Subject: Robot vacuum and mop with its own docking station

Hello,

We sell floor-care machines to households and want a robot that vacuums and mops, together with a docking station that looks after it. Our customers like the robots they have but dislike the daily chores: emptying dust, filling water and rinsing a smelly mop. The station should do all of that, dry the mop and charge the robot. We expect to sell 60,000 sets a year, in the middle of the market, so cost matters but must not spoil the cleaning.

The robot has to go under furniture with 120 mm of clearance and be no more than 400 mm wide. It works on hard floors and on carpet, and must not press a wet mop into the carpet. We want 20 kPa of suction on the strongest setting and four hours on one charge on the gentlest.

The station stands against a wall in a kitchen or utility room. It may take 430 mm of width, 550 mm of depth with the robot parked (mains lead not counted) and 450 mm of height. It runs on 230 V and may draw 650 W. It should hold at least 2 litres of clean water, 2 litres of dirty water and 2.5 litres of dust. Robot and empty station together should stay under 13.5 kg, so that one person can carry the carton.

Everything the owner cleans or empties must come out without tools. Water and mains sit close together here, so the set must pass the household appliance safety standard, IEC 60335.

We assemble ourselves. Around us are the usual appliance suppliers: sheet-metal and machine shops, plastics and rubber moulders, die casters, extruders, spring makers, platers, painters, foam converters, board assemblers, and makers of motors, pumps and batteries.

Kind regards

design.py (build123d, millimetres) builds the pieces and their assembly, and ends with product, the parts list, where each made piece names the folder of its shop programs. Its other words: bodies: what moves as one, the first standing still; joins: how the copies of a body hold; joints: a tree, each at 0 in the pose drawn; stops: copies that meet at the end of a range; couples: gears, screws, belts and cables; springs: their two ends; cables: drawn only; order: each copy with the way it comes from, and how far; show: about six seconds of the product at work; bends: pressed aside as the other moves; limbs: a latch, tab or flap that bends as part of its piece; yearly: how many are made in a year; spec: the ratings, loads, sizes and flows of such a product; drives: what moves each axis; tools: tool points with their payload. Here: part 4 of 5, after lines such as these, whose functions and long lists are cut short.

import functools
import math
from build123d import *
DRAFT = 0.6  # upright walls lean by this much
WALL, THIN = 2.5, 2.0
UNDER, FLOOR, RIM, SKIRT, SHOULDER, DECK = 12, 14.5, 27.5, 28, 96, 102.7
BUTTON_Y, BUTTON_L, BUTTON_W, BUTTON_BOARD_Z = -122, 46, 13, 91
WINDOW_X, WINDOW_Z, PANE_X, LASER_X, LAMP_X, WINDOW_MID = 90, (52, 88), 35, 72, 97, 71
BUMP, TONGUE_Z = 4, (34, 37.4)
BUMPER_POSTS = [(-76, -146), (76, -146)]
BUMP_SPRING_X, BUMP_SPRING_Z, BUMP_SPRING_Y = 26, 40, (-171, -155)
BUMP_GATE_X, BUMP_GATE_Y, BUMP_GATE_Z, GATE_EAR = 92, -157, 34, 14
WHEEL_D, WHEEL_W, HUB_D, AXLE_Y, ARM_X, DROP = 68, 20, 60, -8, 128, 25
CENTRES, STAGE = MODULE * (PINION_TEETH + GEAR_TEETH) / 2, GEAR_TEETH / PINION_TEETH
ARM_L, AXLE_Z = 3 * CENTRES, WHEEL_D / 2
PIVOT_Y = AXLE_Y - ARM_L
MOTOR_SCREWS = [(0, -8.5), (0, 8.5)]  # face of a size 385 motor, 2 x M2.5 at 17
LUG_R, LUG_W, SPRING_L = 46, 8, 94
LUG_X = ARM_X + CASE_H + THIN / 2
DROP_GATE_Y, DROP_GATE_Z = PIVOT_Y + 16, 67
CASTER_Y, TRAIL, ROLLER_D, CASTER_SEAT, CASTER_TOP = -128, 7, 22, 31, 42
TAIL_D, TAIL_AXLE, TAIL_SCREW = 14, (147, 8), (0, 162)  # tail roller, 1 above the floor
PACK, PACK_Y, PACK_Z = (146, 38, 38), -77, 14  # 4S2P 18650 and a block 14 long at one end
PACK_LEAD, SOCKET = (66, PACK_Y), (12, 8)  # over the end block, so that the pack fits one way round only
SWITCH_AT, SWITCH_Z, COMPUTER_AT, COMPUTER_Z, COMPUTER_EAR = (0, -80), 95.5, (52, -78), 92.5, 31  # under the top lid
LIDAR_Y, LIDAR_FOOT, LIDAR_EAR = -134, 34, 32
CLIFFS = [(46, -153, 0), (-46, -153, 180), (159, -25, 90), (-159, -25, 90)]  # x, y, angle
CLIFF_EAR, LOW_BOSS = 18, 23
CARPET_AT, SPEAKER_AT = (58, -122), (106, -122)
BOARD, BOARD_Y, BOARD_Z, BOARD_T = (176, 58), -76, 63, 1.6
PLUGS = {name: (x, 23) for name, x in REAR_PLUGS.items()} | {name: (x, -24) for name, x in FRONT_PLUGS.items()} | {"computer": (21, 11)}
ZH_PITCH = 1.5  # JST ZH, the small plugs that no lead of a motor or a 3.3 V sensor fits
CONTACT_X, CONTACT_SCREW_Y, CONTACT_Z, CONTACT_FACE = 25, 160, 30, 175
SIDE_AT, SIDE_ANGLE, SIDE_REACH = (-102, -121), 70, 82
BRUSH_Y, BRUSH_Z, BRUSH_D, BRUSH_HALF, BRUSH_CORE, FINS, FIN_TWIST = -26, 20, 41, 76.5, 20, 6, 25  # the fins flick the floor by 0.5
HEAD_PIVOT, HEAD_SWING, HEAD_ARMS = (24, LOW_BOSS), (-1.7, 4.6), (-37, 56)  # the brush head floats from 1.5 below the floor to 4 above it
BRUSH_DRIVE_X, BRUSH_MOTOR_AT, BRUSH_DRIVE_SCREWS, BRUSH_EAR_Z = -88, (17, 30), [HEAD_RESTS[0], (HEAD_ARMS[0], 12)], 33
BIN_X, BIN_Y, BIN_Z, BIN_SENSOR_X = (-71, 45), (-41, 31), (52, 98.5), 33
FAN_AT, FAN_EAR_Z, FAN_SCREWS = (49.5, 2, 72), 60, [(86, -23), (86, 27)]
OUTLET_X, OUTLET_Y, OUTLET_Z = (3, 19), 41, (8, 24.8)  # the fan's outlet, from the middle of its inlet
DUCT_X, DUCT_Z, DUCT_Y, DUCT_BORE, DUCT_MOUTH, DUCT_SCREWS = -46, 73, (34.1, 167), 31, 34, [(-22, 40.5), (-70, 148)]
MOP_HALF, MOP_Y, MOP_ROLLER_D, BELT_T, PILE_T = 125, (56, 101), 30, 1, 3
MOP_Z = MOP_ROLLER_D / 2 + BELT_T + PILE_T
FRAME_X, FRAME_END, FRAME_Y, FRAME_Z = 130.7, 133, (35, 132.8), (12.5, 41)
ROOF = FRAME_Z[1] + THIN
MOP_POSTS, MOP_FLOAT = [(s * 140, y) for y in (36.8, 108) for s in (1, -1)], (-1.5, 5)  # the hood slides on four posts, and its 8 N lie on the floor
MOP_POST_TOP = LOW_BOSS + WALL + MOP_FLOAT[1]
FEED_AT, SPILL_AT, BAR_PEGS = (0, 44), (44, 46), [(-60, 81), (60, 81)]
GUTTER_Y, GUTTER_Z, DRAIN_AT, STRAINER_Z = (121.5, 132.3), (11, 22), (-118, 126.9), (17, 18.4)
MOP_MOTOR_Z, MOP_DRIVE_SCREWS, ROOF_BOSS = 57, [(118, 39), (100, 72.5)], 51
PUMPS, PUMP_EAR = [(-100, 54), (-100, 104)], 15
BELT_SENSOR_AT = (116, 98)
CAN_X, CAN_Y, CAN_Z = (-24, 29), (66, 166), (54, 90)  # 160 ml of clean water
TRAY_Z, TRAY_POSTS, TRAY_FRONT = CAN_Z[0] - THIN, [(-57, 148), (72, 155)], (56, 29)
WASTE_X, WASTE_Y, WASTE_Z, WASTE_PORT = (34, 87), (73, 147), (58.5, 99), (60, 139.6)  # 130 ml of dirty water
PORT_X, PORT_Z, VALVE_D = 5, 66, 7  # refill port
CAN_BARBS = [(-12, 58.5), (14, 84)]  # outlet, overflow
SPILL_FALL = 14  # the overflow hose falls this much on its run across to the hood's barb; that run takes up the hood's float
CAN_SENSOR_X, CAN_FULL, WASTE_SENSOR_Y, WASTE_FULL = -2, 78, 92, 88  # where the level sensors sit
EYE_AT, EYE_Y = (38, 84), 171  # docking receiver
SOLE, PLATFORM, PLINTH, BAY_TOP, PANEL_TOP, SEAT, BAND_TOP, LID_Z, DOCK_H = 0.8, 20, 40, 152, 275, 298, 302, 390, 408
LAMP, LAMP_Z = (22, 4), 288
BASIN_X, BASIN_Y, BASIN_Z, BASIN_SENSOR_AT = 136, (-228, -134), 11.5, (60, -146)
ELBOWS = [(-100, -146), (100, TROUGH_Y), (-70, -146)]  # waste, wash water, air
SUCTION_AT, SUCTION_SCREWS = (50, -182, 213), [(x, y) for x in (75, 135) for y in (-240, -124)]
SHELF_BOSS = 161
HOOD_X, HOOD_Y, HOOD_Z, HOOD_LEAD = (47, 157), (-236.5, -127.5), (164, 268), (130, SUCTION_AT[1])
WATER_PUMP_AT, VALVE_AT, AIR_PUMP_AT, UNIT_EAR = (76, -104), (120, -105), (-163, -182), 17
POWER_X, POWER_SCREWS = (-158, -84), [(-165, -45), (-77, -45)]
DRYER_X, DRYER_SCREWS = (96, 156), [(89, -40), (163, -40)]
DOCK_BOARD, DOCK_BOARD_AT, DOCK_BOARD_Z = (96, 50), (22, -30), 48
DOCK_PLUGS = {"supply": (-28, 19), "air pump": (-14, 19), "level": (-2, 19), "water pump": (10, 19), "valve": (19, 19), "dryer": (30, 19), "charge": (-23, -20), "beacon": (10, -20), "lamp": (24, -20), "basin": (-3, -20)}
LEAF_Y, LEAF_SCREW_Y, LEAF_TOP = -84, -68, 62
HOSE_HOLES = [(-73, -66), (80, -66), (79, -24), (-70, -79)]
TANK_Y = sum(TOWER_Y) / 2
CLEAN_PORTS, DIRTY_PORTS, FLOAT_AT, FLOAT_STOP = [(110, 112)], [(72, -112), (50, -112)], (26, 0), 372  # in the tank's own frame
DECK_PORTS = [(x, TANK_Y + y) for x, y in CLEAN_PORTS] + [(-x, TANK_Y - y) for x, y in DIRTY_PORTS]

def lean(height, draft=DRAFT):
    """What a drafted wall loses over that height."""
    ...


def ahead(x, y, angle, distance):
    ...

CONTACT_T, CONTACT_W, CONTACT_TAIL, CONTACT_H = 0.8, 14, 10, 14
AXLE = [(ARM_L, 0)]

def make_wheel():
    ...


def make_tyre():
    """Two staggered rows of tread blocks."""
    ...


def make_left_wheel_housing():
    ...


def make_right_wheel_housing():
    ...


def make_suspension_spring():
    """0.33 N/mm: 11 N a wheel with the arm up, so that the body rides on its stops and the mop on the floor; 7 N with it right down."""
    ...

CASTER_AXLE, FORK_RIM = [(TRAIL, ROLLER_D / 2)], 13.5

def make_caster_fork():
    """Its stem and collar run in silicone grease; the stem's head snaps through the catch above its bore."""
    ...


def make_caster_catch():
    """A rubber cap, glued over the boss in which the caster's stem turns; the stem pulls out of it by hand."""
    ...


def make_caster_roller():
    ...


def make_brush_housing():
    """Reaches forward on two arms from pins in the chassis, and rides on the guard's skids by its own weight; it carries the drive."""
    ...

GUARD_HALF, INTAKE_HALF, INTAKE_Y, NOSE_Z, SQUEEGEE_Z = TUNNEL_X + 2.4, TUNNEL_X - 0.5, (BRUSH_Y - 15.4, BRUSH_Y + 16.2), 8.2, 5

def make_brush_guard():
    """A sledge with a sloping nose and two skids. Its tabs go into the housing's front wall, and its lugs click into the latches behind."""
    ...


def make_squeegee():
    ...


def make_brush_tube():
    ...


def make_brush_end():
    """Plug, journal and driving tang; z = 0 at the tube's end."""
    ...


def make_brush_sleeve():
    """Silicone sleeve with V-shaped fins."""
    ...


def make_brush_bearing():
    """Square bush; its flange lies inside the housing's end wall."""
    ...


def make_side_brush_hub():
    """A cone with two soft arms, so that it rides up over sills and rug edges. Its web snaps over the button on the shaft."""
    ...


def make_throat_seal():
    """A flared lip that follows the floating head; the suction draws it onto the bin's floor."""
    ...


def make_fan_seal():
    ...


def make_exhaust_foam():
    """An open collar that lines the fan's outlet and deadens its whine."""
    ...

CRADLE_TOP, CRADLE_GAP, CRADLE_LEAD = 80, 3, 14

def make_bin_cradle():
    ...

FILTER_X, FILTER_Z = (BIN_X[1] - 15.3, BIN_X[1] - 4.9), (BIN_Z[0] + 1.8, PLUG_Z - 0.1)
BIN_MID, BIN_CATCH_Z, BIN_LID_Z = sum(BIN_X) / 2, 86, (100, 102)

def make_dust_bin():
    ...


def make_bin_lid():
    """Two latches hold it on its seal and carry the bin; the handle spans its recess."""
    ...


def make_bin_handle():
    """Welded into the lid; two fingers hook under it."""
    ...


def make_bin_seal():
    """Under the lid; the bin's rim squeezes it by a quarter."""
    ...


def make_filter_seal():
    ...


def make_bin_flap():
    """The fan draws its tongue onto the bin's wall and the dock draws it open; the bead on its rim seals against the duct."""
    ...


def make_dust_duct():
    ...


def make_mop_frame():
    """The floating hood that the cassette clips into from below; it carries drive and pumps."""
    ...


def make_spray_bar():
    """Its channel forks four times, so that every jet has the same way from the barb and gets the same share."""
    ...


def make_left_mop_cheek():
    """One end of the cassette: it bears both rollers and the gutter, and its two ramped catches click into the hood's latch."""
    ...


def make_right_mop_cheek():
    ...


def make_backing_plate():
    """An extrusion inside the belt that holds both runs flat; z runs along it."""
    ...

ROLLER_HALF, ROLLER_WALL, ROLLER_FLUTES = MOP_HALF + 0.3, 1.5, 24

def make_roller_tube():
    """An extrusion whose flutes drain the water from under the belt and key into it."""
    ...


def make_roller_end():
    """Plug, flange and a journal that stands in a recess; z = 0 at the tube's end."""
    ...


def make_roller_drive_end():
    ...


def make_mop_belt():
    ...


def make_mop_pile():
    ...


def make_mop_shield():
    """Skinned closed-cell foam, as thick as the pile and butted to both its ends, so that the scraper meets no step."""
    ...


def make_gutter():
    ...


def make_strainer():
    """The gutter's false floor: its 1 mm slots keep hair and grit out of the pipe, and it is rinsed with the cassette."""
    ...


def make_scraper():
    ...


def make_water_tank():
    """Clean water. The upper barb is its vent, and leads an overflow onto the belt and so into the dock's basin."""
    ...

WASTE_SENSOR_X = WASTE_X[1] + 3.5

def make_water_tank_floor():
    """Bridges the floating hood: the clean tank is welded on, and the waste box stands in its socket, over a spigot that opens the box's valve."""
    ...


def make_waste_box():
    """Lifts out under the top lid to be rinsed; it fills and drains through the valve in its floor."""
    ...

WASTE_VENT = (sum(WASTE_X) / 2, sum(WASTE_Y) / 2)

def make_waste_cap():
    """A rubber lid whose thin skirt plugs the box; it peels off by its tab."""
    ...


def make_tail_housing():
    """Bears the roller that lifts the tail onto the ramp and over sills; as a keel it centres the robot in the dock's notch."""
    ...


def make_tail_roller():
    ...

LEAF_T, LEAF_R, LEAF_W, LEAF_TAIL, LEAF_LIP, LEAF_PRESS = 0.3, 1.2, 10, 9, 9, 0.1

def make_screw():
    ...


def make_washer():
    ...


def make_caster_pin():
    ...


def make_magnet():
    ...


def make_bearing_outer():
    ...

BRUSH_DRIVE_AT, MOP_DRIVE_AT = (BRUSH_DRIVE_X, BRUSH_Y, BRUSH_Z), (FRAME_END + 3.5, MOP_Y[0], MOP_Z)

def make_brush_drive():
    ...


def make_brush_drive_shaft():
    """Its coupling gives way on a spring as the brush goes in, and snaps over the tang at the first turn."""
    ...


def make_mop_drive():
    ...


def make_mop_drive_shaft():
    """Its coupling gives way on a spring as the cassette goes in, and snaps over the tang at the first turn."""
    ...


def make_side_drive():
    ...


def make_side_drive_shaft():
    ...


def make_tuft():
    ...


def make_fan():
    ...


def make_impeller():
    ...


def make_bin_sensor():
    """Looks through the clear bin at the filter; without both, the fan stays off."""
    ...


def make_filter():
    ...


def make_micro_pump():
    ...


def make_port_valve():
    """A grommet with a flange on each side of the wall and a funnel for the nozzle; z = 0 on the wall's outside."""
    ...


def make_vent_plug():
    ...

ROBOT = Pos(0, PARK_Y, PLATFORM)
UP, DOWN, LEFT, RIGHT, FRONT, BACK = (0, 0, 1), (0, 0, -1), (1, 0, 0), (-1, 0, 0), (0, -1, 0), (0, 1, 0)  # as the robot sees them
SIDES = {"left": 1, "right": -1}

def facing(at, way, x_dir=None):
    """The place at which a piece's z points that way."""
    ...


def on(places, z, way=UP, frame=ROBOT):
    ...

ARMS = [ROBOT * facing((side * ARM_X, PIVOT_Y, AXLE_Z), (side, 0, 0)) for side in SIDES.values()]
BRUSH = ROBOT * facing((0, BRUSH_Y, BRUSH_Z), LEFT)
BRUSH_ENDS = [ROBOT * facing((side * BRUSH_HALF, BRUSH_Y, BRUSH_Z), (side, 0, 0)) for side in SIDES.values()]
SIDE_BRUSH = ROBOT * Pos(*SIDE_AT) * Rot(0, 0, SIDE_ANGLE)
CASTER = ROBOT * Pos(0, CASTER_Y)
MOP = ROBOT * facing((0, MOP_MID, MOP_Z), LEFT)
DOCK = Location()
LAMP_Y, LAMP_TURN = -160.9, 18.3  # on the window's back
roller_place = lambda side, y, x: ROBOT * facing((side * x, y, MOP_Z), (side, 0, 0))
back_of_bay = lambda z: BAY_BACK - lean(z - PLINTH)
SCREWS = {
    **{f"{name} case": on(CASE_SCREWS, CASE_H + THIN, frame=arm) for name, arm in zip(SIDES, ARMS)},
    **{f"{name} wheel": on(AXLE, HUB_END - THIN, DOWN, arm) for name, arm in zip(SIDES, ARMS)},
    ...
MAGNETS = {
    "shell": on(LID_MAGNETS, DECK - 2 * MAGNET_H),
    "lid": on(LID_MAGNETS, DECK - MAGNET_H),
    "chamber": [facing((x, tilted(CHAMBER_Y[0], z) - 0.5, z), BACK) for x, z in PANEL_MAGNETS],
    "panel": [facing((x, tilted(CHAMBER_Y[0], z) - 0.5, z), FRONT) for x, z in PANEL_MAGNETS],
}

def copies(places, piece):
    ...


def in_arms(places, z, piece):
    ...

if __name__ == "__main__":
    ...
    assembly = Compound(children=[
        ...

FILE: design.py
        *in_arms(AXLE, -5, make_bearing_outer()),  # Bearing outer
        *in_arms(AXLE, 0, make_wheel()),  # Wheel
        *in_arms(AXLE, 0, make_tyre()),  # Tyre
        ROBOT * make_left_wheel_housing(),  # Left wheel housing-1
        ROBOT * make_right_wheel_housing(),  # Right wheel housing-1
        *copies([ROBOT * facing((side * LUG_X, PIVOT_Y + LUG_W / 2, AXLE_Z + LUG_R), BACK) for side in (1, -1)], make_suspension_spring()),  # Suspension spring
        CASTER * make_caster_fork(),  # Caster fork-1
        CASTER * make_caster_catch(),  # Caster catch-1
        CASTER * facing((0, *CASTER_AXLE[0]), LEFT) * make_caster_roller(),  # Caster roller-1
        *copies([CASTER * facing((-12, *CASTER_AXLE[0]), LEFT), ROBOT * facing((-12, *TAIL_AXLE), LEFT)], make_caster_pin()),  # Caster pin
        ROBOT * make_tail_housing(),  # Tail housing-1
        ROBOT * facing((0, *TAIL_AXLE), LEFT) * make_tail_roller(),  # Tail roller-1
        *copies(on(BUMPER_POSTS, TONGUE_Z[1] + 0.1) + on(MOP_POSTS, MOP_POST_TOP), make_washer()),  # Washer
        ROBOT * make_brush_housing(),  # Brush housing-1
        ROBOT * make_brush_guard(),  # Brush guard-1
        ROBOT * facing((0, INTAKE_Y[1], SQUEEGEE_Z), LEFT) * make_squeegee(),  # Squeegee-1
        BRUSH * make_brush_tube(),  # Brush tube-1
        BRUSH * make_brush_sleeve(),  # Brush sleeve-1
        *copies(BRUSH_ENDS, make_brush_end()),  # Brush end
        *copies([end * Pos(0, 0, 1.8) for end in BRUSH_ENDS], make_brush_bearing()),  # Brush bearing
        ROBOT * Pos(BRUSH_DRIVE_AT) * make_brush_drive(),  # Brush drive-1
        ROBOT * Pos(BRUSH_DRIVE_AT) * make_brush_drive_shaft(),  # Brush drive shaft-1
        ROBOT * Pos(*SIDE_AT, FLOOR) * make_side_drive(),  # Side drive-1
        SIDE_BRUSH * make_side_drive_shaft(),  # Side drive shaft-1
        SIDE_BRUSH * make_side_brush_hub(),  # Side brush hub-1
        *copies([SIDE_BRUSH, SIDE_BRUSH * Rot(0, 0, 180)], make_tuft()),  # Tuft
        ROBOT * make_throat_seal(),  # Throat seal-1
        ROBOT * make_bin_cradle(),  # Bin cradle-1
        ROBOT * Pos(BIN_SENSOR_X, BIN_Y[0] - 3.5, CRADLE_TOP - 8) * make_bin_sensor(),  # Bin sensor-1
        ROBOT * make_dust_bin(),  # Dust bin-1
        ROBOT * make_bin_lid(),  # Bin lid-1
        ROBOT * make_bin_handle(),  # Bin handle-1
        ROBOT * Pos(0, 0, BIN_LID_Z[0] - THIN) * make_bin_seal(),  # Bin seal-1
        ROBOT * make_filter(),  # Filter-1
        ROBOT * facing((FILTER_X[1], 0, 0), LEFT) * make_filter_seal(),  # Filter seal-1
        ROBOT * Pos(DUCT_X, BIN_Y[1] - lean(BIN_Z[1] - DUCT_Z), DUCT_Z) * Rot(-DRAFT, 0, 0) * facing((0, 0, 0), BACK, UP) * make_bin_flap(),  # Bin flap-1
        ROBOT * make_dust_duct(),  # Dust duct-1
        ROBOT * Pos(FAN_AT) * make_fan(),  # Fan-1
        ROBOT * Pos(FAN_AT) * make_impeller(),  # Impeller-1
        ROBOT * facing(FAN_AT, RIGHT) * make_fan_seal(),  # Fan seal-1
        ROBOT * Pos(FAN_AT) * facing((0, OUTLET_Y + 5, 0), FRONT) * make_exhaust_foam(),  # Exhaust foam-1
        ROBOT * make_mop_frame(),  # Mop frame-1
        ROBOT * make_spray_bar(),  # Spray bar-1
        MOP * make_backing_plate(),  # Backing plate-1
        MOP * make_mop_belt(),  # Mop belt-1
        MOP * make_mop_pile(),  # Mop pile-1
        MOP * make_mop_shield(),  # Mop shield-1
        *copies([roller_place(1, y, 0) for y in MOP_Y], make_roller_tube()),  # Roller tube
        roller_place(1, MOP_Y[0], ROLLER_HALF) * make_roller_drive_end(),  # Roller drive end-1
        *copies([roller_place(side, y, ROLLER_HALF) for side, y in ((-1, MOP_Y[0]), (-1, MOP_Y[1]), (1, MOP_Y[1]))], make_roller_end()),  # Roller end
        ROBOT * make_left_mop_cheek(),  # Left mop cheek-1
        ROBOT * make_right_mop_cheek(),  # Right mop cheek-1
        ROBOT * Pos(MOP_DRIVE_AT) * make_mop_drive(),  # Mop drive-1
        ROBOT * Pos(MOP_DRIVE_AT) * make_mop_drive_shaft(),  # Mop drive shaft-1
        ROBOT * make_gutter(),  # Gutter-1
        ROBOT * make_strainer(),  # Strainer-1
        ROBOT * facing((0, GUTTER_Y[0], GUTTER_Z[1] + 2.5), LEFT) * make_scraper(),  # Scraper-1
        ROBOT * make_water_tank(),  # Water tank-1
        ROBOT * make_water_tank_floor(),  # Water tank floor-1
        ROBOT * make_waste_box(),  # Waste box-1
        ROBOT * make_waste_cap(),  # Waste cap-1
        ROBOT * Pos(*WASTE_VENT, WASTE_Z[1] + THIN) * make_vent_plug(),  # Vent plug-1
        *copies([ROBOT * facing((PORT_X, CAN_Y[1] - lean(PORT_Z - CAN_Z[0]), PORT_Z), FRONT), ROBOT * Pos(*WASTE_PORT, WASTE_Z[0])], make_port_valve()),  # Port valve
        *copies(on(PUMPS, ROOF_BOSS), make_micro_pump()),  # Micro pump
        *copies([place for places in MAGNETS.values() for place in places], make_magnet()),  # Magnet
        *copies([place for places in SCREWS.values() for place in places], make_screw()),  # Screw
    ])


# ---- Product
BLACK, GREY, LIGHT = "#17171a plastic", "#45464a plastic", "#ddd5c8 paint"
MADE = {
    ("PC-ABS", BLACK): ["Chassis", "Top shell", "Bumper"],
    ("ABS", BLACK): ["Dock base", "Ramp", "Tank lid", "Tank handle", "Bottom cover", "Left wheel housing", "Right wheel housing", "Brush housing", "Brush guard", "Bin cradle", "Dust duct", "Air duct"],
    ("ABS V0", BLACK): ["Bay", "Tower", "Bag chamber", "Rear cover", "Motor hood"],
    ("ABS", GREY): ["Wheel", "Bin lid", "Bin handle", "Mop frame", "Spray bar", "Gutter", "Strainer", "Nozzle", "Suction bell", "Float cap", "Bag carrier"],
    ("ABS", LIGHT): ["Top lid", "Front panel", "Buttons"],
    ("ABS", "clear"): ["Dust bin", "Water tank", "Water tank floor", "Waste box"],
    ("PC", "#2a2a2e plastic"): ["Window"],
    ("SAN", "#6b6660 clear"): ["Clean tank", "Dirty tank"],
    ("PP", GREY): ["Wash board"],
    ("PA6-GF30", BLACK): ["Gear case", "Left gear cover", "Right gear cover"],
    ("PA6", BLACK): ["Caster fork", "Tail housing", "Brush end"],
    ("PA6", "#e8e2cf plastic"): ["Motor pinion", "Output gear", "Roller end", "Roller drive end"],
    ("acetal (POM)", "white plastic"): ["Cluster gear", "Caster roller", "Tail roller", "Brush bearing", "Left mop cheek", "Right mop cheek"],
    ("TPU", "black rubber"): ["Tyre", "Side brush hub"],
    ("silicone", "#2f5fb0 rubber"): ["Brush sleeve"],
    ("rubber EPDM", "black rubber"): ["Scraper", "Squeegee", "Throat seal", "Waste cap", "Caster catch"],
    ("silicone", "grey rubber"): ["Mop belt", "Bin flap", "Port seal", "Spigot seal"],
    ("foam", "dark grey foam"): ["Battery pad", "Bin seal", "Mop shield", "Filter seal", "Fan seal", "Exhaust foam", "Chamber seal", "Panel seal", "Motor seal", "Lid seal"],
    ("felt", "#d9dadc felt"): ["Mop pile"],
    ("aluminium 6063-T6", "aluminium"): ["Brush tube", "Roller tube"],
    ("aluminium 6063-T6", "dark grey paint"): ["Backing plate"],
    ("brass C260", "nickel"): ["Charging contact"],
    ("phosphor bronze", "gold"): ["Dock contact"],
    ("stainless steel 304", "stainless steel"): ["Bumper spring"],
    ("spring steel", "steel"): ["Suspension spring"],
    ("FR4", "green"): ["Main board", "Button board", "Dock board"],
}
STANDARD = {
    "Motor screw": "ISO7045 M2.5x5",  # bought with a locking patch on the thread
    "Screw": "TAPPING 2.9x9.5",  # stainless
    "Gear pin": "ISO2338 3x18", "Magnet": "MAGNET 8x3", "Foot": "FOOT 12x2", "Bearing inner": "BEARING 688", "Bearing outer": "BEARING 688",
}
# What it is sold as, finish, material and grams of each piece of it
UNITS = {
    "DC motor size 385, 14.4 V 10 W, with flatted shaft and magnetic encoder": {"Wheel motor": ("zinc steel", "steel", 62), "Wheel rotor": ("steel", "steel", 28)},
    "brush gear motor 14.4 V 15 W, 8:1, with sprung coupling": {"Brush drive": (GREY, "steel", 160), "Brush drive shaft": ("white plastic", "acetal", 4)},
    "mop gear motor 14.4 V 12 W, 40:1, with lip seal and sprung coupling": {"Mop drive": (GREY, "steel", 150), "Mop drive shaft": ("stainless steel", "stainless steel", 7)},
    "side brush gear motor 14.4 V 2 W, 50:1, with a snap button on its square shaft": {"Side drive": (GREY, "steel", 62), "Side drive shaft": ("steel", "steel", 5)},

    "brushless suction motor with fan, 14.4 V 100 W, 80,000 rpm, 20 kPa measured with the inlet closed, with driver and inlet guard": {"Fan": (BLACK, "PBT", 185), "Impeller": ("aluminium", "aluminium", 20)},
    "laser scanner 5 V 1.5 W with its motor": {"Laser base": (BLACK, "ABS", 70), "Laser head": (BLACK, "ABS", 45)},
    "lithium-ion battery pack 14.4 V 6800 mAh, of 3.4 Ah cells rated for 10 A each, with protection, 20 A fuse and thermistor": {"Battery": ("#2f7fc1 plastic", "lithium-ion", 440)},
    "3-pole blade battery connector 20 A with lead": {"Battery socket": (BLACK, "PBT", 4)},
    "rocker switch 20 A DC, 19.2 x 13": {"Main switch": (BLACK, "PA66", 5)},
    "navigation computer module 5 V 3 W: quad-core processor, 512 MB, 4 GB flash, Wi-Fi with aerial": {"Computer": ("green", "FR4", 22)},
    "infrared reflex sensor 3.3 V, short range": {"Bin sensor": (BLACK, "PC", 1)},
    "capacitive water level sensor 3.3 to 5 V": {"Water sensor": (BLACK, "PBT", 1)},
    "fill light LED 5 V": {"Fill lamp": ("white plastic", "PC", 0.3)},
    "infrared reflex sensor 3.3 V": {"Floor sensor": (BLACK, "PC", 4)},
    "slotted light gate 3.3 V": {"Light gate": (BLACK, "PC", 1.5)},
    "ultrasonic carpet sensor 5 V": {"Carpet sensor": ("aluminium", "aluminium", 5)},
    "line laser obstacle sensor 5 V": {"Line laser": ("#8d8b88 plastic", "PC", 7)},
    "infrared docking transceiver 3.3 to 5 V with left and right beam": {"Infrared eye": ("#3a1214 plastic", "PC", 2)},
    "speaker 8 ohm 1 W": {"Speaker": (BLACK, "steel", 10)},
    "micro peristaltic pump 14.4 V 3 W, reversible": {"Micro pump": ("white plastic", "PP", 48)},
    "HEPA filter cartridge": {"Filter": ("white", "paper", 14)},
    "nylon bristle tuft": {"Tuft": ("#b9b6b0 plastic", "nylon", 0.6)},
    "grommet duckbill valve 7, opened by a nozzle": {"Port valve": ("grey rubber", "silicone", 0.4)},
    "membrane vent plug 6, tight to water": {"Vent plug": ("white plastic", "PP", 0.2)},
    "spring hose clip 6": {"Hose clip": ("stainless steel", "stainless steel", 0.5)},
    "spring check valve 12, opening at 5 kPa": {"Tank valve": ("white plastic", "ABS", 1)},
    "ring float with magnet 26 x 14": {"Low float": (GREY, "PP", 3)},
    "stem float with magnet 34 x 64": {"Full float": (GREY, "PP", 12)},
    "grooved pin ISO 8740 3 x 24": {"Caster pin": ("stainless steel", "stainless steel", 1.3)},
    "wide washer 3.2 x 12 x 1": {"Washer": ("zinc steel", "steel", 0.8)},
    "vacuum motor 230 V 600 W with thermal cut-out, in rubber mounts": {"Suction motor": ("zinc steel", "steel", 1250)},
    "diaphragm pump for water or air, 24 V 6 W, with relief valves at 12 kPa of suction and 50 kPa of pressure": {"Dock pump": ("white plastic", "PP", 110)},
    "3-way solenoid valve 24 V 3 W": {"Diverter valve": (GREY, "steel", 60)},
    "splash-proof, double-insulated power unit 230 V to 24 V 120 W, with C18 inlet, fuse and motor relay": {"Power unit": (BLACK, "PC V0", 560)},
    "PTC hot-air blower 24 V 60 W with thermostat and thermal fuse": {"Dryer": (BLACK, "PBT", 260)},
    "suction hose 32": {"Dust hose": (GREY, "PVC", 60)},
    "dust bag 3 L with collar": {"Dust bag": ("white", "fabric", 30)},
    "barbed hose elbow 6": {"Elbow": ("white plastic", "ABS", 1)},
    "Hall sensor 5 V": {"Level sensor": (BLACK, "PBT", 1)},
    "LED light bar 5 V": {"Status lamp": ("white plastic", "PC", 2)},
}
PIECES = {name: {"folder": name.lower().replace(" ", "_"), "material": material, "finish": finish} for (material, finish), names in MADE.items() for name in names}
PIECES |= {name: {"bought": sold} for name, sold in STANDARD.items()}
PIECES |= {name: {"bought": sold, "finish": finish, "material": material, "grams": grams} for sold, parts in UNITS.items() for name, (finish, material, grams) in parts.items()}
PIECES["Dock contact"]["flexible"] = PIECES["Tuft"]["flexible"] = True
PIECES["Wheel motor"]["threads"] = [{"male": False, "d": 2.5, "pitch": 0.45, "from": [x, y, 0], "to": [x, y, -4.5]} for x, y in MOTOR_SCREWS]


def each(piece, *numbers):
    return [f"{piece}-{n}" for n in numbers]


def listed(piece, groups, key):
    """The names of the copies that stand under that key."""
    before = sum(len(groups[other]) for other in list(groups)[: list(groups).index(key)])
    return each(piece, *range(before + 1, before + len(groups[key]) + 1))


screws = functools.partial(listed, "Screw", SCREWS)
magnets = functools.partial(listed, "Magnet", MAGNETS)


def put(names, way=UP, travel=150):
    return {"put": [names] if isinstance(names, str) else names, "from": way, "travel": travel}


def group(name, first, *steps):
    return {"group": name, "steps": [{"put": [first]}, *steps]}


def spot(*point, frame=ROBOT):
    return [round(v, 2) for v in (frame * Pos(point)).position]


def arm_steps(n, name, side):
    out, inward = (side, 0, 0), (-side, 0, 0)
    return group(
        f"{name} arm", f"Gear case-{n}",
        put([f"Wheel motor-{n}", f"Wheel rotor-{n}"], inward, 80), put(each("Motor screw", 2 * n - 1, 2 * n), out, 40),
        put([f"Bearing outer-{n}", f"Bearing inner-{n}"], out, 40), put(each("Gear pin", 3 * n - 2, 3 * n - 1), out, 40),
        put(f"Output gear-{n}", out, 40), put(f"Cluster gear-{2 * n}", out, 40), put(f"Cluster gear-{2 * n - 1}", out, 40), put(f"Motor pinion-{n}", out, 40),
        group(f"{name} cover", f"{name.title()} gear cover-1", put(f"Gear pin-{3 * n}", inward, 40)), put(f"@{name} cover", out, 40), put(screws(f"{name} case"), out, 40),
        group(f"{name} wheel", f"Wheel-{n}", put(f"Tyre-{n}", inward, 40)), put(f"@{name} wheel", inward, 60), put(screws(f"{name} wheel"), inward, 60),
    )


ROBOT_STEPS = group(
    "robot", "Chassis-1",
    group("caster", "Caster fork-1", put("Caster roller-1", DOWN, 40), put("Caster pin-1", LEFT, 50)),
    put("Caster catch-1"), put("@caster", DOWN, 60),
    group("tail", "Tail housing-1", put("Tail roller-1", UP, 40), put("Caster pin-2", LEFT, 50)), put("@tail", DOWN, 60), put(screws("tail"), DOWN),
    put(each("Floor sensor", 1, 2, 3, 4)), put(screws("cliff")), put(["Carpet sensor-1", "Speaker-1", "Battery socket-1"]),
    put(["Side drive-1", "Side drive shaft-1"]), put(screws("side drive")),
    put(each("Light gate", 1, 2)), put(screws("bump gate")), put(each("Charging contact", 1, 2)), put(screws("contact")),
    *(arm_steps(n, name, side) for n, (name, side) in enumerate(SIDES.items(), 1)), put("@left arm"), put("@right arm"),
    put(["Left wheel housing-1", "Right wheel housing-1"]), put(screws("housing")),
    put(each("Light gate", 3, 4)), put(screws("drop gate")), put(each("Suspension spring", 1, 2)),
    group("brush head", "Brush housing-1", put(["Brush drive-1", "Brush drive shaft-1"]), put(screws("brush drive")), put("Throat seal-1")), put("@brush head"),
    group("mop frame", "Mop frame-1", put("Spray bar-1"), put(["Mop drive-1", "Mop drive shaft-1"], LEFT, 90), put(screws("mop drive")), put("Floor sensor-5"), put(screws("belt sensor"))),
    put("@mop frame"), put(each("Washer", 3, 4, 5, 6)), put(screws("frame")), put(each("Micro pump", 1, 2)), put(screws("pump")),
    put("Bin cradle-1"), put(screws("cradle")), put("Bin sensor-1"),
    group("water tank", "Water tank floor-1", put("Water tank-1"), put("Port valve-1", BACK, 40), put("Water sensor-1", FRONT, 30), put("Water sensor-2", RIGHT, 30)), put("@water tank"), put(screws("water tank")),
    put("Dust duct-1"), put(screws("duct")),
    put(["Fan-1", "Impeller-1"]), put(screws("fan")), put("Fan seal-1"), put("Exhaust foam-1"),
    put(["Laser base-1", "Laser head-1"]), put(screws("laser")),
    group("bumper", "Bumper-1", put("Window-1", BACK, 120), put(each("Line laser", 1, 2) + each("Fill lamp", 1, 2), BACK, 120)),
    {"put": ["@bumper"], "path": [[0, 0, 8], [0, -150, 0]]}, put(each("Washer", 1, 2), BACK, 10), put(screws("bumper")), put(each("Bumper spring", 1, 2)),
    put("Main board-1"), put(screws("board")),
    group("top shell", "Top shell-1", put("Buttons-1", DOWN), put("Button board-1", DOWN), put(screws("button board"), DOWN), put("Computer-1", DOWN), put(screws("computer"), DOWN), put("Main switch-1"), put(magnets("shell")), {"put": ["Infrared eye-2"], "path": [[0, -20, 0], [0, 0, -100]]}),
    put("@top shell"), put(screws("shell"), DOWN),
    put("Battery-1", DOWN), group("bottom cover", "Bottom cover-1", put("Battery pad-1")), put("@bottom cover", DOWN), put(screws("battery"), DOWN),
    group("brush", "Brush tube-1", put("Brush sleeve-1", LEFT, 170), put("Brush end-1", LEFT, 40), put("Brush end-2", RIGHT, 40), put("Brush bearing-1", LEFT, 40), put("Brush bearing-2", RIGHT, 40)),
    put("@brush", DOWN), group("guard", "Brush guard-1", put("Squeegee-1", DOWN, 30)), put("@guard", DOWN),
    group("front roller", "Roller tube-1", put("Roller end-1", RIGHT, 40)),
    group("rear roller", "Roller tube-2", put("Roller end-2", RIGHT, 40)),
    group("belt", "Mop belt-1", put("Mop pile-1", LEFT, 270), put("Mop shield-1", LEFT, 270), put("@front roller", RIGHT, 280), put("@rear roller", RIGHT, 280), put("Backing plate-1", LEFT, 280), put("Roller drive end-1", LEFT, 40), put("Roller end-3", LEFT, 40)),
    group("gutter", "Gutter-1", put("Strainer-1", UP, 30), put("Scraper-1", UP, 30)),
    group("cassette", "Right mop cheek-1", put("@belt", LEFT, 40), put(screws("plate")[2:], RIGHT, 40), put("@gutter", LEFT, 280), put("Left mop cheek-1", LEFT, 40), put(screws("plate")[:2], LEFT, 40)),
    put("@cassette", DOWN),
    group("side brush", "Side brush hub-1", *(put(f"Tuft-{n}", (*ahead(0, 0, SIDE_ANGLE + turn, 1), 0), 40) for n, turn in ((1, 0), (2, 180)))),
    put("@side brush", DOWN),
    group("filter", "Filter-1", put("Filter seal-1", LEFT, 30)), group("bin lid", "Bin lid-1", put("Bin handle-1"), put("Bin seal-1", DOWN, 30)),
    group("bin", "Dust bin-1", put("Bin flap-1", BACK, 30), put("@filter"), put("@bin lid")), put("@bin"),
    group("waste cap", "Waste cap-1", put("Vent plug-1")), group("waste box", "Waste box-1", put("Port valve-2", DOWN, 30), put("@waste cap")), put("@waste box"),
    group("top lid", "Top lid-1", put(magnets("lid"), DOWN)), put("@top lid"),
)


def tank_steps(n, tank, *fittings):
    return [
        group(f"lid {n}", f"Tank lid-{n}", put(f"Tank handle-{n}"), put(f"Lid seal-{n}", DOWN)),
        group(f"tank {n}", tank, *map(put, fittings), put(f"@lid {n}")), put(f"@tank {n}"),
    ]


ORDER = [
    group("base", "Dock base-1", put(each("Elbow", 1, 2, 3), DOWN), put(each("Foot", 1, 2, 3, 4), DOWN), put("Water sensor-3", DOWN)), {"put": ["@base"]}, put("Air duct-1"),
    put(each("Dock contact", 1, 2)), put(screws("leaf")), put(["Power unit-1", "Dryer-1"]), put(screws("power")), put("Dock board-1"), put(screws("dock board")), put("Wash board-1"),
    group("bay", "Bay-1", put(["Nozzle-1", "Infrared eye-1"], BACK, 60), put("Hose clip-6", BACK, 30), put("Chamber seal-1")), put("@bay", UP, 300), put(screws("bay"), UP, 300),
    group("chamber", "Bag chamber-1", put(magnets("chamber"), FRONT, 40), put("Panel seal-1", FRONT, 40)), put("@chamber"), put(screws("chamber")),
    group("suction motor", "Suction motor-1", put("Motor seal-1", RIGHT, 40)), put("@suction motor"), put(["Dock pump-1", "Dock pump-2", "Diverter valve-1"]), put(screws("shelf")),
    put(each("Hose clip", 1, 2, 3, 4, 5), UP, 30), put("Motor hood-1"), put(screws("hood")),
    put("Dust hose-1", BACK), put("Port seal-1", FRONT, 250),
    group("tower", "Tower-1", {"put": ["Status lamp-1"], "path": [[0, 20, 0], [0, 0, -280]]}, put(each("Spigot seal", 1, 2, 3)), put(each("Level sensor", 1, 2), DOWN, 300)), put("@tower", UP, 300), put(screws("tower")),
    # the deck's three hoses and the tower's leads are joined through the open back
    put(each("Hose clip", 7, 8, 9), DOWN, 20), put("Rear cover-1", BACK), put(screws("hatch"), BACK),
    group("bag", "Bag carrier-1", put("Dust bag-1")), put("@bag", FRONT, 200), group("panel", "Front panel-1", put(magnets("panel"), BACK, 60)), put("@panel", FRONT, 80),
    *tank_steps(1, "Clean tank-1", "Low float-1", "Float cap-1", "Tank valve-1", "Suction bell-1"), *tank_steps(2, "Dirty tank-1", "Full float-1", "Float cap-2"),
    put("Ramp-1", UP, 60), ROBOT_STEPS, put("@robot", FRONT, 420),
]


def within(step):
    return [name for inner in step["steps"] for name in within(inner)] if "group" in step else [name for name in step["put"] if name[0] != "@"]


def hinge(name, carrier, at, axis, **more):
    return {"name": name, "type": "hinge", "on": carrier, "moves": name, "at": at, "axis": axis, **more}


MOVING = {
    "bumper": ["Bumper-1", "Window-1", *each("Line laser", 1, 2), *each("Fill lamp", 1, 2)],
    "caster swivel": ["Caster fork-1", "Caster pin-1"],
    "caster roller": ["Caster roller-1"],
    "tail roller": ["Tail roller-1"],
    "brush float": ["Brush housing-1", "Brush guard-1", "Squeegee-1", "Throat seal-1", "Brush drive-1", *each("Brush bearing", 1, 2), *screws("brush drive")],
    "mop float": [
        "Mop frame-1", "Spray bar-1", "Mop drive-1", "Floor sensor-5", *each("Micro pump", 1, 2), *screws("mop drive"), *screws("belt sensor"), *screws("pump"),
        "Left mop cheek-1", "Right mop cheek-1", "Backing plate-1", "Mop belt-1", "Mop pile-1", "Mop shield-1", "Gutter-1", "Strainer-1", "Scraper-1", *screws("plate"),
    ],
    "main brush": ["Brush tube-1", "Brush sleeve-1", *each("Brush end", 1, 2), "Brush drive shaft-1"],
    "side brush": ["Side brush hub-1", *each("Tuft", 1, 2), "Side drive shaft-1"],
    "mop": ["Roller tube-1", "Roller end-1", "Roller drive end-1", "Mop drive shaft-1"],
    "mop idler": ["Roller tube-2", *each("Roller end", 2, 3)],
    "impeller": ["Impeller-1"],
    "laser": ["Laser head-1"],
}
JOINTS = [
    # The robot roams freely on its wheels
    {"name": "travel", "type": "slide", "on": "dock", "moves": "robot", "at": spot(0, 0, 0), "axis": FRONT, "range": [0, 400], "comes_out": True},
    {"name": "bumper", "type": "slide", "on": "robot", "moves": "bumper", "at": spot(0, BUMPER_POSTS[0][1], sum(TONGUE_Z) / 2), "axis": BACK, "range": [0, BUMP]},
    hinge("caster swivel", "robot", spot(0, CASTER_Y, CASTER_SEAT + 5), UP),
    hinge("caster roller", "caster swivel", spot(0, *CASTER_AXLE[0], frame=CASTER), LEFT),
    hinge("tail roller", "robot", spot(0, *TAIL_AXLE), LEFT),
    # the floor moves brush head and mop, which lie on it by their weight
    hinge("brush float", "robot", spot(0, *HEAD_PIVOT), RIGHT, range=list(HEAD_SWING), holds_by="load", after={"travel": 400}, lifted=True),
    {"name": "mop float", "type": "slide", "on": "robot", "moves": "mop float", "at": spot(*MOP_POSTS[0], LOW_BOSS), "axis": UP, "range": list(MOP_FLOAT), "holds_by": "load", "after": {"travel": 400}, "lifted": True},
    hinge("main brush", "brush float", spot(0, BRUSH_Y, BRUSH_Z), LEFT),
    hinge("side brush", "robot", spot(*SIDE_AT, FLOOR + 3), UP),
    hinge("mop", "mop float", spot(0, MOP_Y[0], MOP_Z), RIGHT),
    hinge("mop idler", "mop float", spot(0, MOP_Y[1], MOP_Z), RIGHT),
    hinge("impeller", "robot", spot(FAN_AT[0] + 30, *FAN_AT[1:]), LEFT),
    hinge("laser", "robot", spot(0, LIDAR_Y, LIDAR_FOOT + 20), UP),
]
STOPS = [{"joint": "travel", "at": 0, "between": ["Top shell-1", "Bay-1"]}, *({"joint": "bumper", "at": at, "between": ["Bumper-1", "Chassis-1"]} for at in (0, BUMP))]
STOPS += [{"joint": "brush float", "at": at, "between": ["Brush housing-1", stop]} for at, stop in zip(HEAD_SWING, ("Chassis-1", "Bin cradle-1"))]
STOPS += [{"joint": "mop float", "at": at, "between": ["Mop frame-1", stop]} for at, stop in zip(MOP_FLOAT, ("Chassis-1", "Washer-3"))]
COUPLES = [{"follows": "mop idler", "drive": "mop", "between": ["Roller tube-2", "Roller tube-1"], "belt": "Mop belt-1"}]
SPRINGS = [
    {"copy": f"Bumper spring-{n}", "from": ["bumper", spot(side * BUMP_SPRING_X, BUMP_SPRING_Y[0], BUMP_SPRING_Z)], "to": ["robot", spot(side * BUMP_SPRING_X, BUMP_SPRING_Y[1], BUMP_SPRING_Z)]}
    for n, side in enumerate(SIDES.values(), 1)
]
DRIVES = [
    {"joint": "main brush", "by": ["Brush drive-1", "Brush drive shaft-1"], "rated": 0.07, "peak": 0.2, "speed": 7800},
    {"joint": "side brush", "by": ["Side drive-1", "Side drive shaft-1"], "rated": 0.02, "peak": 0.08, "speed": 1080},
    {"joint": "mop", "by": ["Mop drive-1", "Mop drive shaft-1"], "rated": 0.25, "peak": 0.7, "speed": 1680},
    {"joint": "impeller", "by": ["Fan-1", "Impeller-1"], "rated": 0.009, "peak": 0.02, "speed": 480000},
    {"joint": "laser", "by": ["Laser base-1", "Laser head-1"], "rated": 0.002, "peak": 0.005, "speed": 2160},
]
JOINS = [
    *([name, host, "glue"] for names, host in (
        (each("Foot", 1, 2, 3, 4) + each("Elbow", 1, 2, 3) + ["Air duct-1", "Water sensor-3"], "Dock base-1"), (["Chamber seal-1"], "Bay-1"), (["Panel seal-1", "Dust hose-1"], "Bag chamber-1"), (["Motor seal-1"], "Suction motor-1"),
        (magnets("panel"), "Front panel-1"), (magnets("shell"), "Top shell-1"), (magnets("lid"), "Top lid-1"), (["Lid seal-1"], "Tank lid-1"), (["Lid seal-2"], "Tank lid-2"),
        (["Carpet sensor-1", "Speaker-1", "Battery socket-1", "Caster catch-1"], "Chassis-1"), (["Battery pad-1"], "Bottom cover-1"), (["Throat seal-1"], "Brush housing-1"), (["Fan seal-1", "Exhaust foam-1"], "Fan-1"), (["Window-1"], "Bumper-1"),
        (["Status lamp-1", *each("Level sensor", 1, 2)], "Tower-1"), (["Nozzle-1", "Infrared eye-1", "Dust hose-1"], "Bay-1"), (magnets("chamber"), "Bag chamber-1"), (["Infrared eye-2"], "Top shell-1"),
        (each("Brush end", 1, 2), "Brush tube-1"), (["Roller end-1", "Roller drive end-1"], "Roller tube-1"), (each("Roller end", 2, 3), "Roller tube-2"),
        (["Tank valve-1", "Suction bell-1", "Float cap-1"], "Clean tank-1"), (["Float cap-2"], "Dirty tank-1"), (each("Line laser", 1, 2) + each("Fill lamp", 1, 2), "Window-1"),
        (["Scraper-1", "Strainer-1"], "Gutter-1"), (["Squeegee-1"], "Brush guard-1"), (["Bin seal-1"], "Bin lid-1"), (["Filter seal-1"], "Filter-1"),
        (["Bin sensor-1"], "Bin cradle-1"), (["Water sensor-1"], "Water tank-1"), (["Water sensor-2"], "Water tank floor-1"),
    ) for name in names),
    *([name, host, "press"] for names, host in (
        (["Port seal-1", "Dust bag-1"], "Dust hose-1"), (each("Spigot seal", 1, 2, 3) + each("Hose clip", 7, 8, 9), "Tower-1"), (["Port valve-1"], "Water tank-1"), (["Port valve-2", "Waste cap-1"], "Waste box-1"),
        (each("Hose clip", 1, 2), "Dock pump-1"), (each("Hose clip", 3, 4, 5), "Diverter valve-1"), (["Hose clip-6"], "Nozzle-1"), (["Vent plug-1"], "Waste cap-1"), (each("Tuft", 1, 2), "Side brush hub-1"),
        (["Caster pin-1"], "Caster fork-1"), (["Caster pin-2"], "Tail housing-1"), (["Brush sleeve-1"], "Brush tube-1"), (["Bin flap-1"], "Dust bin-1"),
    ) for name in names),
    *([a, b, "magnet"] for a, b in zip(magnets("shell") + magnets("chamber"), magnets("lid") + magnets("panel"))),
    ["Buttons-1", "Top shell-1", "weld"], ["Spray bar-1", "Mop frame-1", "weld"], ["Water tank-1", "Water tank floor-1", "weld"], ["Bin handle-1", "Bin lid-1", "weld"], ["Mop pile-1", "Mop belt-1", "sew"], ["Mop shield-1", "Mop belt-1", "sew"],
    ["Tank handle-1", "Tank lid-1", "weld"], ["Tank handle-2", "Tank lid-2", "weld"], ["Tank lid-1", "Clean tank-1", "snap"], ["Tank lid-2", "Dirty tank-1", "snap"],
    ["Left mop cheek-1", "Mop frame-1", "snap"], ["Right mop cheek-1", "Mop frame-1", "snap"], ["Brush guard-1", "Brush housing-1", "snap"], ["Bin lid-1", "Dust bin-1", "snap"], ["Main switch-1", "Top shell-1", "snap"], ["Side brush hub-1", "Side drive shaft-1", "snap"],
    ["Ramp-1", "Dock base-1", "rests"], ["Wash board-1", "Dock base-1", "rests"], ["Clean tank-1", "Tower-1", "rests"], ["Dirty tank-1", "Tower-1", "rests"],
    ["Low float-1", "Clean tank-1", "rests"], ["Full float-1", "Dirty tank-1", "rests"], ["Dust bin-1", "Bin cradle-1", "rests"], ["Waste box-1", "Water tank floor-1", "rests"], ["Bag carrier-1", "Bay-1", "rests"],
]
for n, ((name, side), arm) in enumerate(zip(SIDES.items(), ARMS), 1):
    cover, housing, suspension = f"{name.title()} gear cover-1", f"{name.title()} wheel housing-1", f"{name} suspension"
    train = {f"{name} motor": f"Motor pinion-{n}", f"{name} first gear": f"Cluster gear-{2 * n - 1}", f"{name} second gear": f"Cluster gear-{2 * n}", f"{name} wheel": f"Output gear-{n}"}
    MOVING[suspension] = [f"Gear case-{n}", cover, f"Wheel motor-{n}", f"Bearing outer-{n}", *each("Motor screw", 2 * n - 1, 2 * n), *each("Gear pin", 3 * n - 2, 3 * n - 1, 3 * n), *screws(f"{name} case")]
    MOVING |= {body: [gear] for body, gear in train.items()}
    MOVING[f"{name} motor"] += [f"Wheel rotor-{n}"]
    MOVING[f"{name} wheel"] += [f"Wheel-{n}", f"Tyre-{n}", f"Bearing inner-{n}", *screws(f"{name} wheel")]
    JOINTS += [hinge(suspension, "robot", spot(0, 0, 0, frame=arm), RIGHT, range=[0, DROP], after={"travel": 400}, lifted=True)]
    JOINTS += [hinge(body, suspension, spot(k * CENTRES, 0, z, frame=arm), LEFT) for k, (body, z) in enumerate(zip(train, (0, 12, 8, -2.5)))]
    STOPS += [{"joint": suspension, "at": at, "between": [cover, housing]} for at in (0, DROP)]
    COUPLES += [{"follows": fast, "drive": slow, "ratio": -STAGE, "between": [train[fast], train[slow]]} for fast, slow in zip(train, list(train)[1:])][::-1]
    SPRINGS += [{"copy": f"Suspension spring-{n}", **{end: [body, spot(side * LUG_X, PIVOT_Y + LUG_W / 2 + y, AXLE_Z + LUG_R)] for end, body, y in (("from", suspension, 0), ("to", "robot", SPRING_L))}}]
    DRIVES += [{"joint": f"{name} wheel", "by": [f"Wheel motor-{n}", f"Wheel rotor-{n}"], "rated": 0.45, "peak": 1.1, "speed": 505}]
    JOINS += [[a, b, "press"] for a, b in (  # pinion, bearing and pins are also shut in endwise, so one at the loose end of its tolerance stays in place
        (f"Motor pinion-{n}", f"Wheel rotor-{n}"), (f"Bearing outer-{n}", f"Gear case-{n}"), (f"Bearing inner-{n}", f"Output gear-{n}"), (f"Gear pin-{3 * n}", cover), (f"Tyre-{n}", f"Wheel-{n}"),
        (f"Gear pin-{3 * n - 2}", f"Gear case-{n}"), (f"Gear pin-{3 * n - 1}", f"Gear case-{n}"),
    )]


def lead(d, finish, corners, frame=ROBOT, body="robot", end=None):
    """A cable or hose along straight runs, bent at each corner to a little over three diameters; its last run may lie on another body."""
    corners = [Vector(corner) for corner in corners]
    ways = [(b - a).normalized() for a, b in zip(corners, corners[1:])]
    stations = [(corners[0], ways[0])]
    for corner, before, after in zip(corners[1:], ways, ways[1:]):
        half = math.radians(before.get_angle(after)) / 2
        radius, inward = 3.2 * d, (after - before).normalized()
        stations += [(corner - before * radius * math.tan(half), before), (corner + inward * radius * (1 / math.cos(half) - 1), (before + after).normalized()), (corner + after * radius * math.tan(half), after)]
    through = [[body, spot(*point, frame=frame), [round(v, 3) for v in way]] for point, way in stations + [(corners[-1], ways[-1])]]
    through[-1][0] = end or body
    return {"d": d, "finish": finish, "through": through}


def wire(plug, d, top, *corners, end=None, aside=0, finish="black rubber"):
    """From a plug of the main board, or that far aside of its middle, straight up to top, then on."""
    x, y = PLUGS[plug][0] + aside, BOARD_Y + PLUGS[plug][1]
    return lead(d, finish, [(x, y, BOARD_Z + BOARD_T), (x, y, top), *corners], end=end)


def dock_wire(plug, d, top, *corners):
    x, y = (a + b for a, b in zip(DOCK_BOARD_AT, DOCK_PLUGS[plug]))
    return lead(d, "black rubber", [(x, y, DOCK_BOARD_Z + BOARD_T), (x, y, top), *corners], DOCK, "dock")


def pair(cable, pitch=2):
    """The red and the black core of a lead, side by side from the first two pins of its plug."""
    cores = []
    for pin, finish in enumerate(("red rubber", "black rubber")):
        shift = Vector((pin - 0.5) * pitch, *[(pin - 0.5) * 0.4 * cable["d"]] * 2)
        through = [[body, Vector(point) + shift, way] for body, point, way in cable["through"]]
        for end in (through[0], through[-1]):
            end[1] -= Vector(end[2]) * shift.dot(Vector(end[2]))
        cores.append({"d": round(0.6 * cable["d"], 1), "finish": finish, "through": [[body, [round(v, 2) for v in point], way] for body, point, way in through]})
    return cores


def hose(*corners, body="robot"):
    """Every hose of the robot ends on the floating hood."""
    return lead(4, "white rubber", corners, body=body, end="mop float")


def dock_hose(*corners):
    return lead(6, "white rubber", corners, DOCK, "dock")


def down_to(x, y, top, z):
    return (x, y, top), (x, y, z)


SENSOR_TOP, PUMP_TOP, SPIGOT = LOW_BOSS + 6, ROOF_BOSS + 20, SEAT - WALL - 12
ELBOW_ENDS = [[(x, y + 41, BASIN_Z - 6.5), (x, y + 14, BASIN_Z - 6.5)] for x, y in ELBOWS]
NOZZLE_END = (PORT_X, back_of_bay(PLATFORM + PORT_Z - 7) + 12, PLATFORM + PORT_Z)
LAMP_LEAD = [*(ahead(LAMP_X, LAMP_Y, 90 + LAMP_TURN, far) for far in (4, 12)), (85, -156), (LASER_X + 6, -156)]  # from each fill lamp to the line laser beside it
SOCKET_X, SOCKET_Z, TAB_Z = PACK_LEAD[0] + SOCKET[0] / 2 + 2, PACK_Z + PACK[2] + WALL + 2, SWITCH_Z - 15.5

# Robot rails: 14.4 V, 18 A with every drive at its peak, from the pack (fused at 20 A) through the main switch and an XT60 plug; a MAX1873 charges it at 1 A to 16.8 V.
#   5 V, 1.6 A from the step-down converter, behind a 1.5 A resettable fuse; 3.3 V, 0.3 A from the regulator.
#   Wheel motors: one DRV8871 bridge each, limited to 2 A; their encoders share the motor's six-core lead.
#   Main brush (3 A), mop (2.5 A), side brush and waste pump (0.5 A each): one DRV8870 bridge each, limited by a shunt that the controller reads, so that it backs a jam out or stops.
#   Clean pump: a low-side MOSFET with a flywheel diode. Fan (6.9 A): its own driver, with speed and tacho lines; it runs only while the bin sensor sees bin and filter.
#   Navigation computer, scanner, line lasers with their fill lamps, and carpet sensor: 5 V, serial or pulse lines; the scanner reports to the computer.
#   Cliff, belt, bin and water sensors, bumper and wheel-drop gates, docking eye and keys: 3.3 V. Wheel drop, cliff, bumper or a key stops all drives; a full tank stops its pump.
# Dock rails: 230 V, 3 A at the C18 inlet, fused in the power unit, whose relay switches the suction motor; 24 V, 5 A to the board; 5 V for its controller and sensors;
#   20 V, 1 A to the contacts, enabled only when the robot answers the beacon or, with a flat pack, loads the 5 V probe on them. Pumps, valve, dryer and relay: one MOSFET each, driven with 5 V. A full basin stops the water pump.
# No lead fits a socket on its board that would harm it: the robot's 5 V parts, its thermistor and the dock's lamp take JST ZH, the clean pump XA, each charging lead a three-way XH.
# The leads to the top shell have a loop of slack, so that they are plugged in before it is closed.
CABLES = [
    lead(2.8, "red rubber", [(SOCKET_X, PACK_Y + 3, SOCKET_Z), (93, PACK_Y + 3, SOCKET_Z), (93, PACK_Y + 3, TAB_Z), (40, SWITCH_AT[1], TAB_Z), (SWITCH_AT[0] + 3.9, SWITCH_AT[1], TAB_Z)]),
    wire("battery", 2.8, 90, (-62, -60, 90), (-62, SWITCH_AT[1], TAB_Z), (SWITCH_AT[0] - 3.9, SWITCH_AT[1], TAB_Z), aside=-3.6, finish="red rubber"),
    wire("battery", 2.8, 85, (30, -71, 85), *down_to(97, PACK_Y - 3, 85, SOCKET_Z), (SOCKET_X, PACK_Y - 3, SOCKET_Z), aside=3.6),
    wire("thermistor", 1.4, 82, (30, -66, 82), (90.5, -70, 82), (90.5, -70, 60), (82, PACK_Y, SOCKET_Z), (SOCKET_X, PACK_Y, SOCKET_Z)),
    wire("computer", 2, 78, (72, -65, 77), (72, -90, 77), (45, -90, 77), (45, -90, COMPUTER_Z - WALL)),
    wire("bin", 1.6, 76, (10, -97, 76), (40, -62, 76), (BIN_SENSOR_X + 3, BIN_Y[0] - 5.5, 76)),
    wire("tanks", 1.6, 84, (-45, -93, 84), (-80, -72, 95), (-80, 56, 98), *down_to(CAN_SENSOR_X, CAN_Y[0] - 1.4, 98, CAN_FULL + 5), aside=-1),
    wire("tanks", 1.6, 88, (96, -99, 88), (101, -50, 94), (100, 58, 93), (WASTE_SENSOR_X - 1.5, 72, WASTE_FULL), (WASTE_SENSOR_X - 1.5, WASTE_SENSOR_Y - 7, WASTE_FULL), aside=3),
    *pair(wire("brush", 2.2, 80, (-82, -53, 80), *down_to(-82, BRUSH_MOTOR_AT[0], 80, BRUSH_MOTOR_AT[1] + 13.9), end="brush float"), 2.5),
    *pair(wire("clean pump", 2, 84, (-87, -56, 84), (-87, 20, 84), *down_to(PUMPS[0][0] - 15, PUMPS[0][1], 84, ROOF_BOSS + 14), end="mop float"), 2.5),
    *pair(wire("waste pump", 2, 87, (-91, -59, 87), (-91, 15, 87), (-122, 45, 87), *down_to(PUMPS[1][0] - 20, PUMPS[1][1], 87, ROOF_BOSS + 14), end="mop float")),
    *(wire("charge", 1.8, top, (-95 - k * 3, -62 - k * 3, top), (-95 - k * 3, 20, top), (-137 - k * 2, 55, top), (-137 - k * 2, 105, top), (-110, 120, 72 + k * 2), (-88, 138, 54 + k * 2), (-78, 155, 46 + k * 2), (-58, 159, 46 + k * 2), *down_to(side * CONTACT_X, CONTACT_SCREW_Y - 7, 46 + k * 2, CONTACT_Z + CONTACT_T)) for k, (side, top) in enumerate(((-1, 90), (1, 92)))),
    wire("fan", 3, 96, (84, -48, 96), (108, -28, 84), (118, FAN_AT[1], 80), (FAN_AT[0] + 47, FAN_AT[1], 80)),
    *pair(wire("mop", 2.2, 91, (76, -44, 91), (78, -28, 95), (84, 20, 95), *down_to(86, MOP_Y[0], 90, MOP_MOTOR_Z + 12.2), end="mop float"), 2.5),
    wire("belt", 2, 88, (100, -50, 88), (104, 40, 88), *down_to(*BELT_SENSOR_AT, 84, FRAME_Z[1] + 17), end="mop float"),
    wire("eye", 2, 84, (104, -57, 91), (108, 40, 91), (104, 130, 84), (84, 157, 84), (EYE_AT[0] + 18, 157, EYE_AT[1]), (EYE_AT[0] + 5.5, 165, EYE_AT[1])),
    *pair(wire("side brush", 2, 80, *down_to(*SIDE_AT, 80, FLOOR + 43))),
    *pair(wire("speaker", 1.6, 76, *down_to(*SPEAKER_AT, 76, FLOOR + 9)), ZH_PITCH),
    wire("carpet", 1.6, 76, (44, -114, 76), (44, -114, 50), *down_to(*CARPET_AT, 42, FLOOR + 11)),
    *pair(wire("scanner", 2, 76, (34, -114, 76), (38, -118, 53), (22.5, -121, 53), aside=-ZH_PITCH), ZH_PITCH),
    *pair(wire("keys", 1.6, 88, (-76, -102, 90), (-76, -88, 92.4), (-20, -97, 92.4), (0, -99, 92.4), (0, BUTTON_Y + 9, 92.4)), 1.25),
    *(lead(1.2, f"{core} rubber", [(side * x, y, WINDOW_MID + z) for x, y in LAMP_LEAD], body="bumper") for side in (1, -1) for core, z in (("red", 3.8), ("black", 2.2))),
    *(
        cable
        for n, (name, side) in enumerate(SIDES.items())
        for cable in (
            wire(f"{name} wheel", 2.4, 79, (side * 95, -58, 79), (side * 95, -58, 56), *down_to(side * 85, PIVOT_Y + 10, 48, AXLE_Z + 5.5), end=f"{name} suspension"),
            wire(f"{name} drop", 1.6, 76, (side * 110, -62, 76), (side * 126, DROP_GATE_Y + 7, DROP_GATE_Z + 3), (side * (LUG_X - 6.5), DROP_GATE_Y + 7, DROP_GATE_Z + 3)),
            wire(f"{name} edge", 1.6, 76, (side * 138, -92, 70), (side * 161, -80, 64), (side * 162, -60, 56), *down_to(*CLIFFS[2 + n][:2], 52, SENSOR_TOP)),
            wire(f"{name} cliff", 1.6, 76, (side * 51, -113, 76), (side * 51, -113, 52), *down_to(*CLIFFS[n][:2], 46, SENSOR_TOP)),
            wire(f"{name} bump", 1.6, 76, (side * 66, -113, 76), (side * 66, -116, 54), *down_to(side * (BUMP_GATE_X - 4.5), BUMP_GATE_Y + 6, 52, BUMP_GATE_Z + 5.5)),
            *pair(wire(f"{name} laser", 1.8, 86, (side * 62, -116, 86), (side * LASER_X, -130, WINDOW_MID), (side * LASER_X, -153.2, WINDOW_MID), end="bumper", aside=-ZH_PITCH), ZH_PITCH),
        )
    ),
    # Robot water: tank to pump to jets; the tank's overflow to the hood; gutter to pump to waste box, and the same way back in the dock
    hose((CAN_BARBS[0][0], CAN_Y[0] - 8, CAN_BARBS[0][1]), *down_to(CAN_BARBS[0][0], FEED_AT[1], CAN_BARBS[0][1], 94), *down_to(PUMPS[0][0] + 16, PUMPS[0][1] - 6, 94, PUMP_TOP)),
    hose(*down_to(PUMPS[0][0] + 16, PUMPS[0][1] + 6, 93, PUMP_TOP)[::-1], *down_to(*FEED_AT, 93, ROOF + THIN + 7), body="mop float"),
    hose((CAN_BARBS[1][0], CAN_Y[0] - 8, CAN_BARBS[1][1]), (CAN_BARBS[1][0], FEED_AT[1], CAN_BARBS[1][1]), *down_to(*SPILL_AT, CAN_BARBS[1][1] - SPILL_FALL, ROOF + 8)),
    hose(*down_to(*DRAIN_AT, 88, ROOF + 8)[::-1], *down_to(PUMPS[1][0] + 16, PUMPS[1][1] + 6, 88, PUMP_TOP), body="mop float"),
    hose(*down_to(*WASTE_PORT, 30, TRAY_Z - 8)[::-1], *down_to(-72, WASTE_PORT[1], 30, 95), *down_to(PUMPS[1][0] + 16, PUMPS[1][1] - 6, 95, PUMP_TOP)),
    # Dock wiring
    dock_wire("supply", 3, 130, (-18, -9, 130), (-66, -9, 130), (-72, -20, 130), (POWER_X[1], -20, 130)),
    *pair(dock_wire("air pump", 2, 270, (-148, -60, 270), (-148, -160, 200), (-148, -160, 184), (-154, -174, 178))),
    *(dock_wire("level", 1.6, 288, (side * FLOAT_AT[0], -60, 292), (side * FLOAT_AT[0], TANK_Y + 8, SEAT - WALL - 2)) for side in (1, -1)),
    *pair(dock_wire("water pump", 2, 180, (WATER_PUMP_AT[0], -70, 180), (WATER_PUMP_AT[0], WATER_PUMP_AT[1] + 12.2, 180))),
    *pair(dock_wire("valve", 2, 174, (VALVE_AT[0], -70, 174), (VALVE_AT[0], VALVE_AT[1] + 9, 174))),

    *pair(dock_wire("dryer", 2.4, 68, (72, -12, 68), (72, -34, 68), (DRYER_X[0], -34, 68)), 2.5),
    *(dock_wire("charge", 1.6, 66, *down_to(side * CONTACT_X, LEAF_SCREW_Y + 6.5, 66, PLINTH + LEAF_T)) for side in (1, -1)),
    dock_wire("beacon", 1.6, PLATFORM + EYE_AT[1], (EYE_AT[0], back_of_bay(PLATFORM + EYE_AT[1] - 5.5) + 9, PLATFORM + EYE_AT[1])),
    dock_wire("basin", 1.6, 72, *down_to(*HOSE_HOLES[2], 72, 7.5), (BASIN_SENSOR_AT[0], -70, 7.5), (BASIN_SENSOR_AT[0], BASIN_SENSOR_AT[1] + 5, 7.5)),
    *pair(dock_wire("lamp", 1.6, 280, (8, -80, LAMP_Z), (0, -200, LAMP_Z), (0, -256.5, LAMP_Z)), ZH_PITCH),
    lead(5, "black rubber", [(-120, -45, 150), (-120, -45, 280), (120, -45, 276), (HOOD_LEAD[0], -130, 283), *down_to(*HOOD_LEAD, 283, SUCTION_AT[2] + 35)], DOCK, "dock"),
    # Dock water: clean tank to pump to valve, on to the robot or the wash trough; basin to dirty tank, which the air pump draws down, blowing off into the basin
    dock_hose((*DECK_PORTS[0], SPIGOT), (*DECK_PORTS[0], 258), *down_to(WATER_PUMP_AT[0] - 6, WATER_PUMP_AT[1], 258, SHELF_BOSS + 66)),
    dock_hose(*down_to(WATER_PUMP_AT[0] + 6, WATER_PUMP_AT[1], 248, SHELF_BOSS + 66)[::-1], *down_to(VALVE_AT[0] + 8, VALVE_AT[1], 248, SHELF_BOSS + 50)),
    dock_hose(*down_to(VALVE_AT[0] - 8, VALVE_AT[1], 232, SHELF_BOSS + 50)[::-1], (100, -62, 232), *down_to(PORT_X, -48, 232, PLATFORM + PORT_Z), NOZZLE_END),
    dock_hose(*down_to(*VALVE_AT, 240, SHELF_BOSS + 50)[::-1], *down_to(*HOSE_HOLES[1], 240, BASIN_Z - 6.5), *ELBOW_ENDS[1]),
    dock_hose((*DECK_PORTS[1], SPIGOT), (*DECK_PORTS[1], 255), *down_to(*HOSE_HOLES[0], 215, BASIN_Z - 6.5), *ELBOW_ENDS[0]),
    dock_hose((*DECK_PORTS[2], SPIGOT), (*DECK_PORTS[2], 255), (-149, -76, 255), (-149, -136, 255), *down_to(AIR_PUMP_AT[0], AIR_PUMP_AT[1] + 6, 255, SHELF_BOSS + 66)),
    dock_hose(*down_to(AIR_PUMP_AT[0], AIR_PUMP_AT[1] - 6, 277, SHELF_BOSS + 66)[::-1], (-149, -148, 277), (-149, -82, 277), *down_to(*HOSE_HOLES[3], 277, BASIN_Z - 6.5), ELBOW_ENDS[2][1]),
]


def driving(travel, drop, turns, seconds):
    """The robot so far out of the dock, its wheels rolling and reaching down the ramp, its tools running."""
    rolled = round(math.degrees(travel / AXLE_Z))
    wheels = {f"{name} {joint}": value for name in SIDES for joint, value in (("wheel", rolled), ("suspension", drop))}
    tools = {"main brush": 720 * turns, "side brush": 360 * turns, "mop": 360 * (turns + 1), "impeller": 1080 * turns, "laser": 360 * turns, "caster roller": round(math.degrees(2 * travel / ROLLER_D))}
    return {"move": {"travel": travel, **wheels, **tools}, "seconds": seconds, "steady": True}
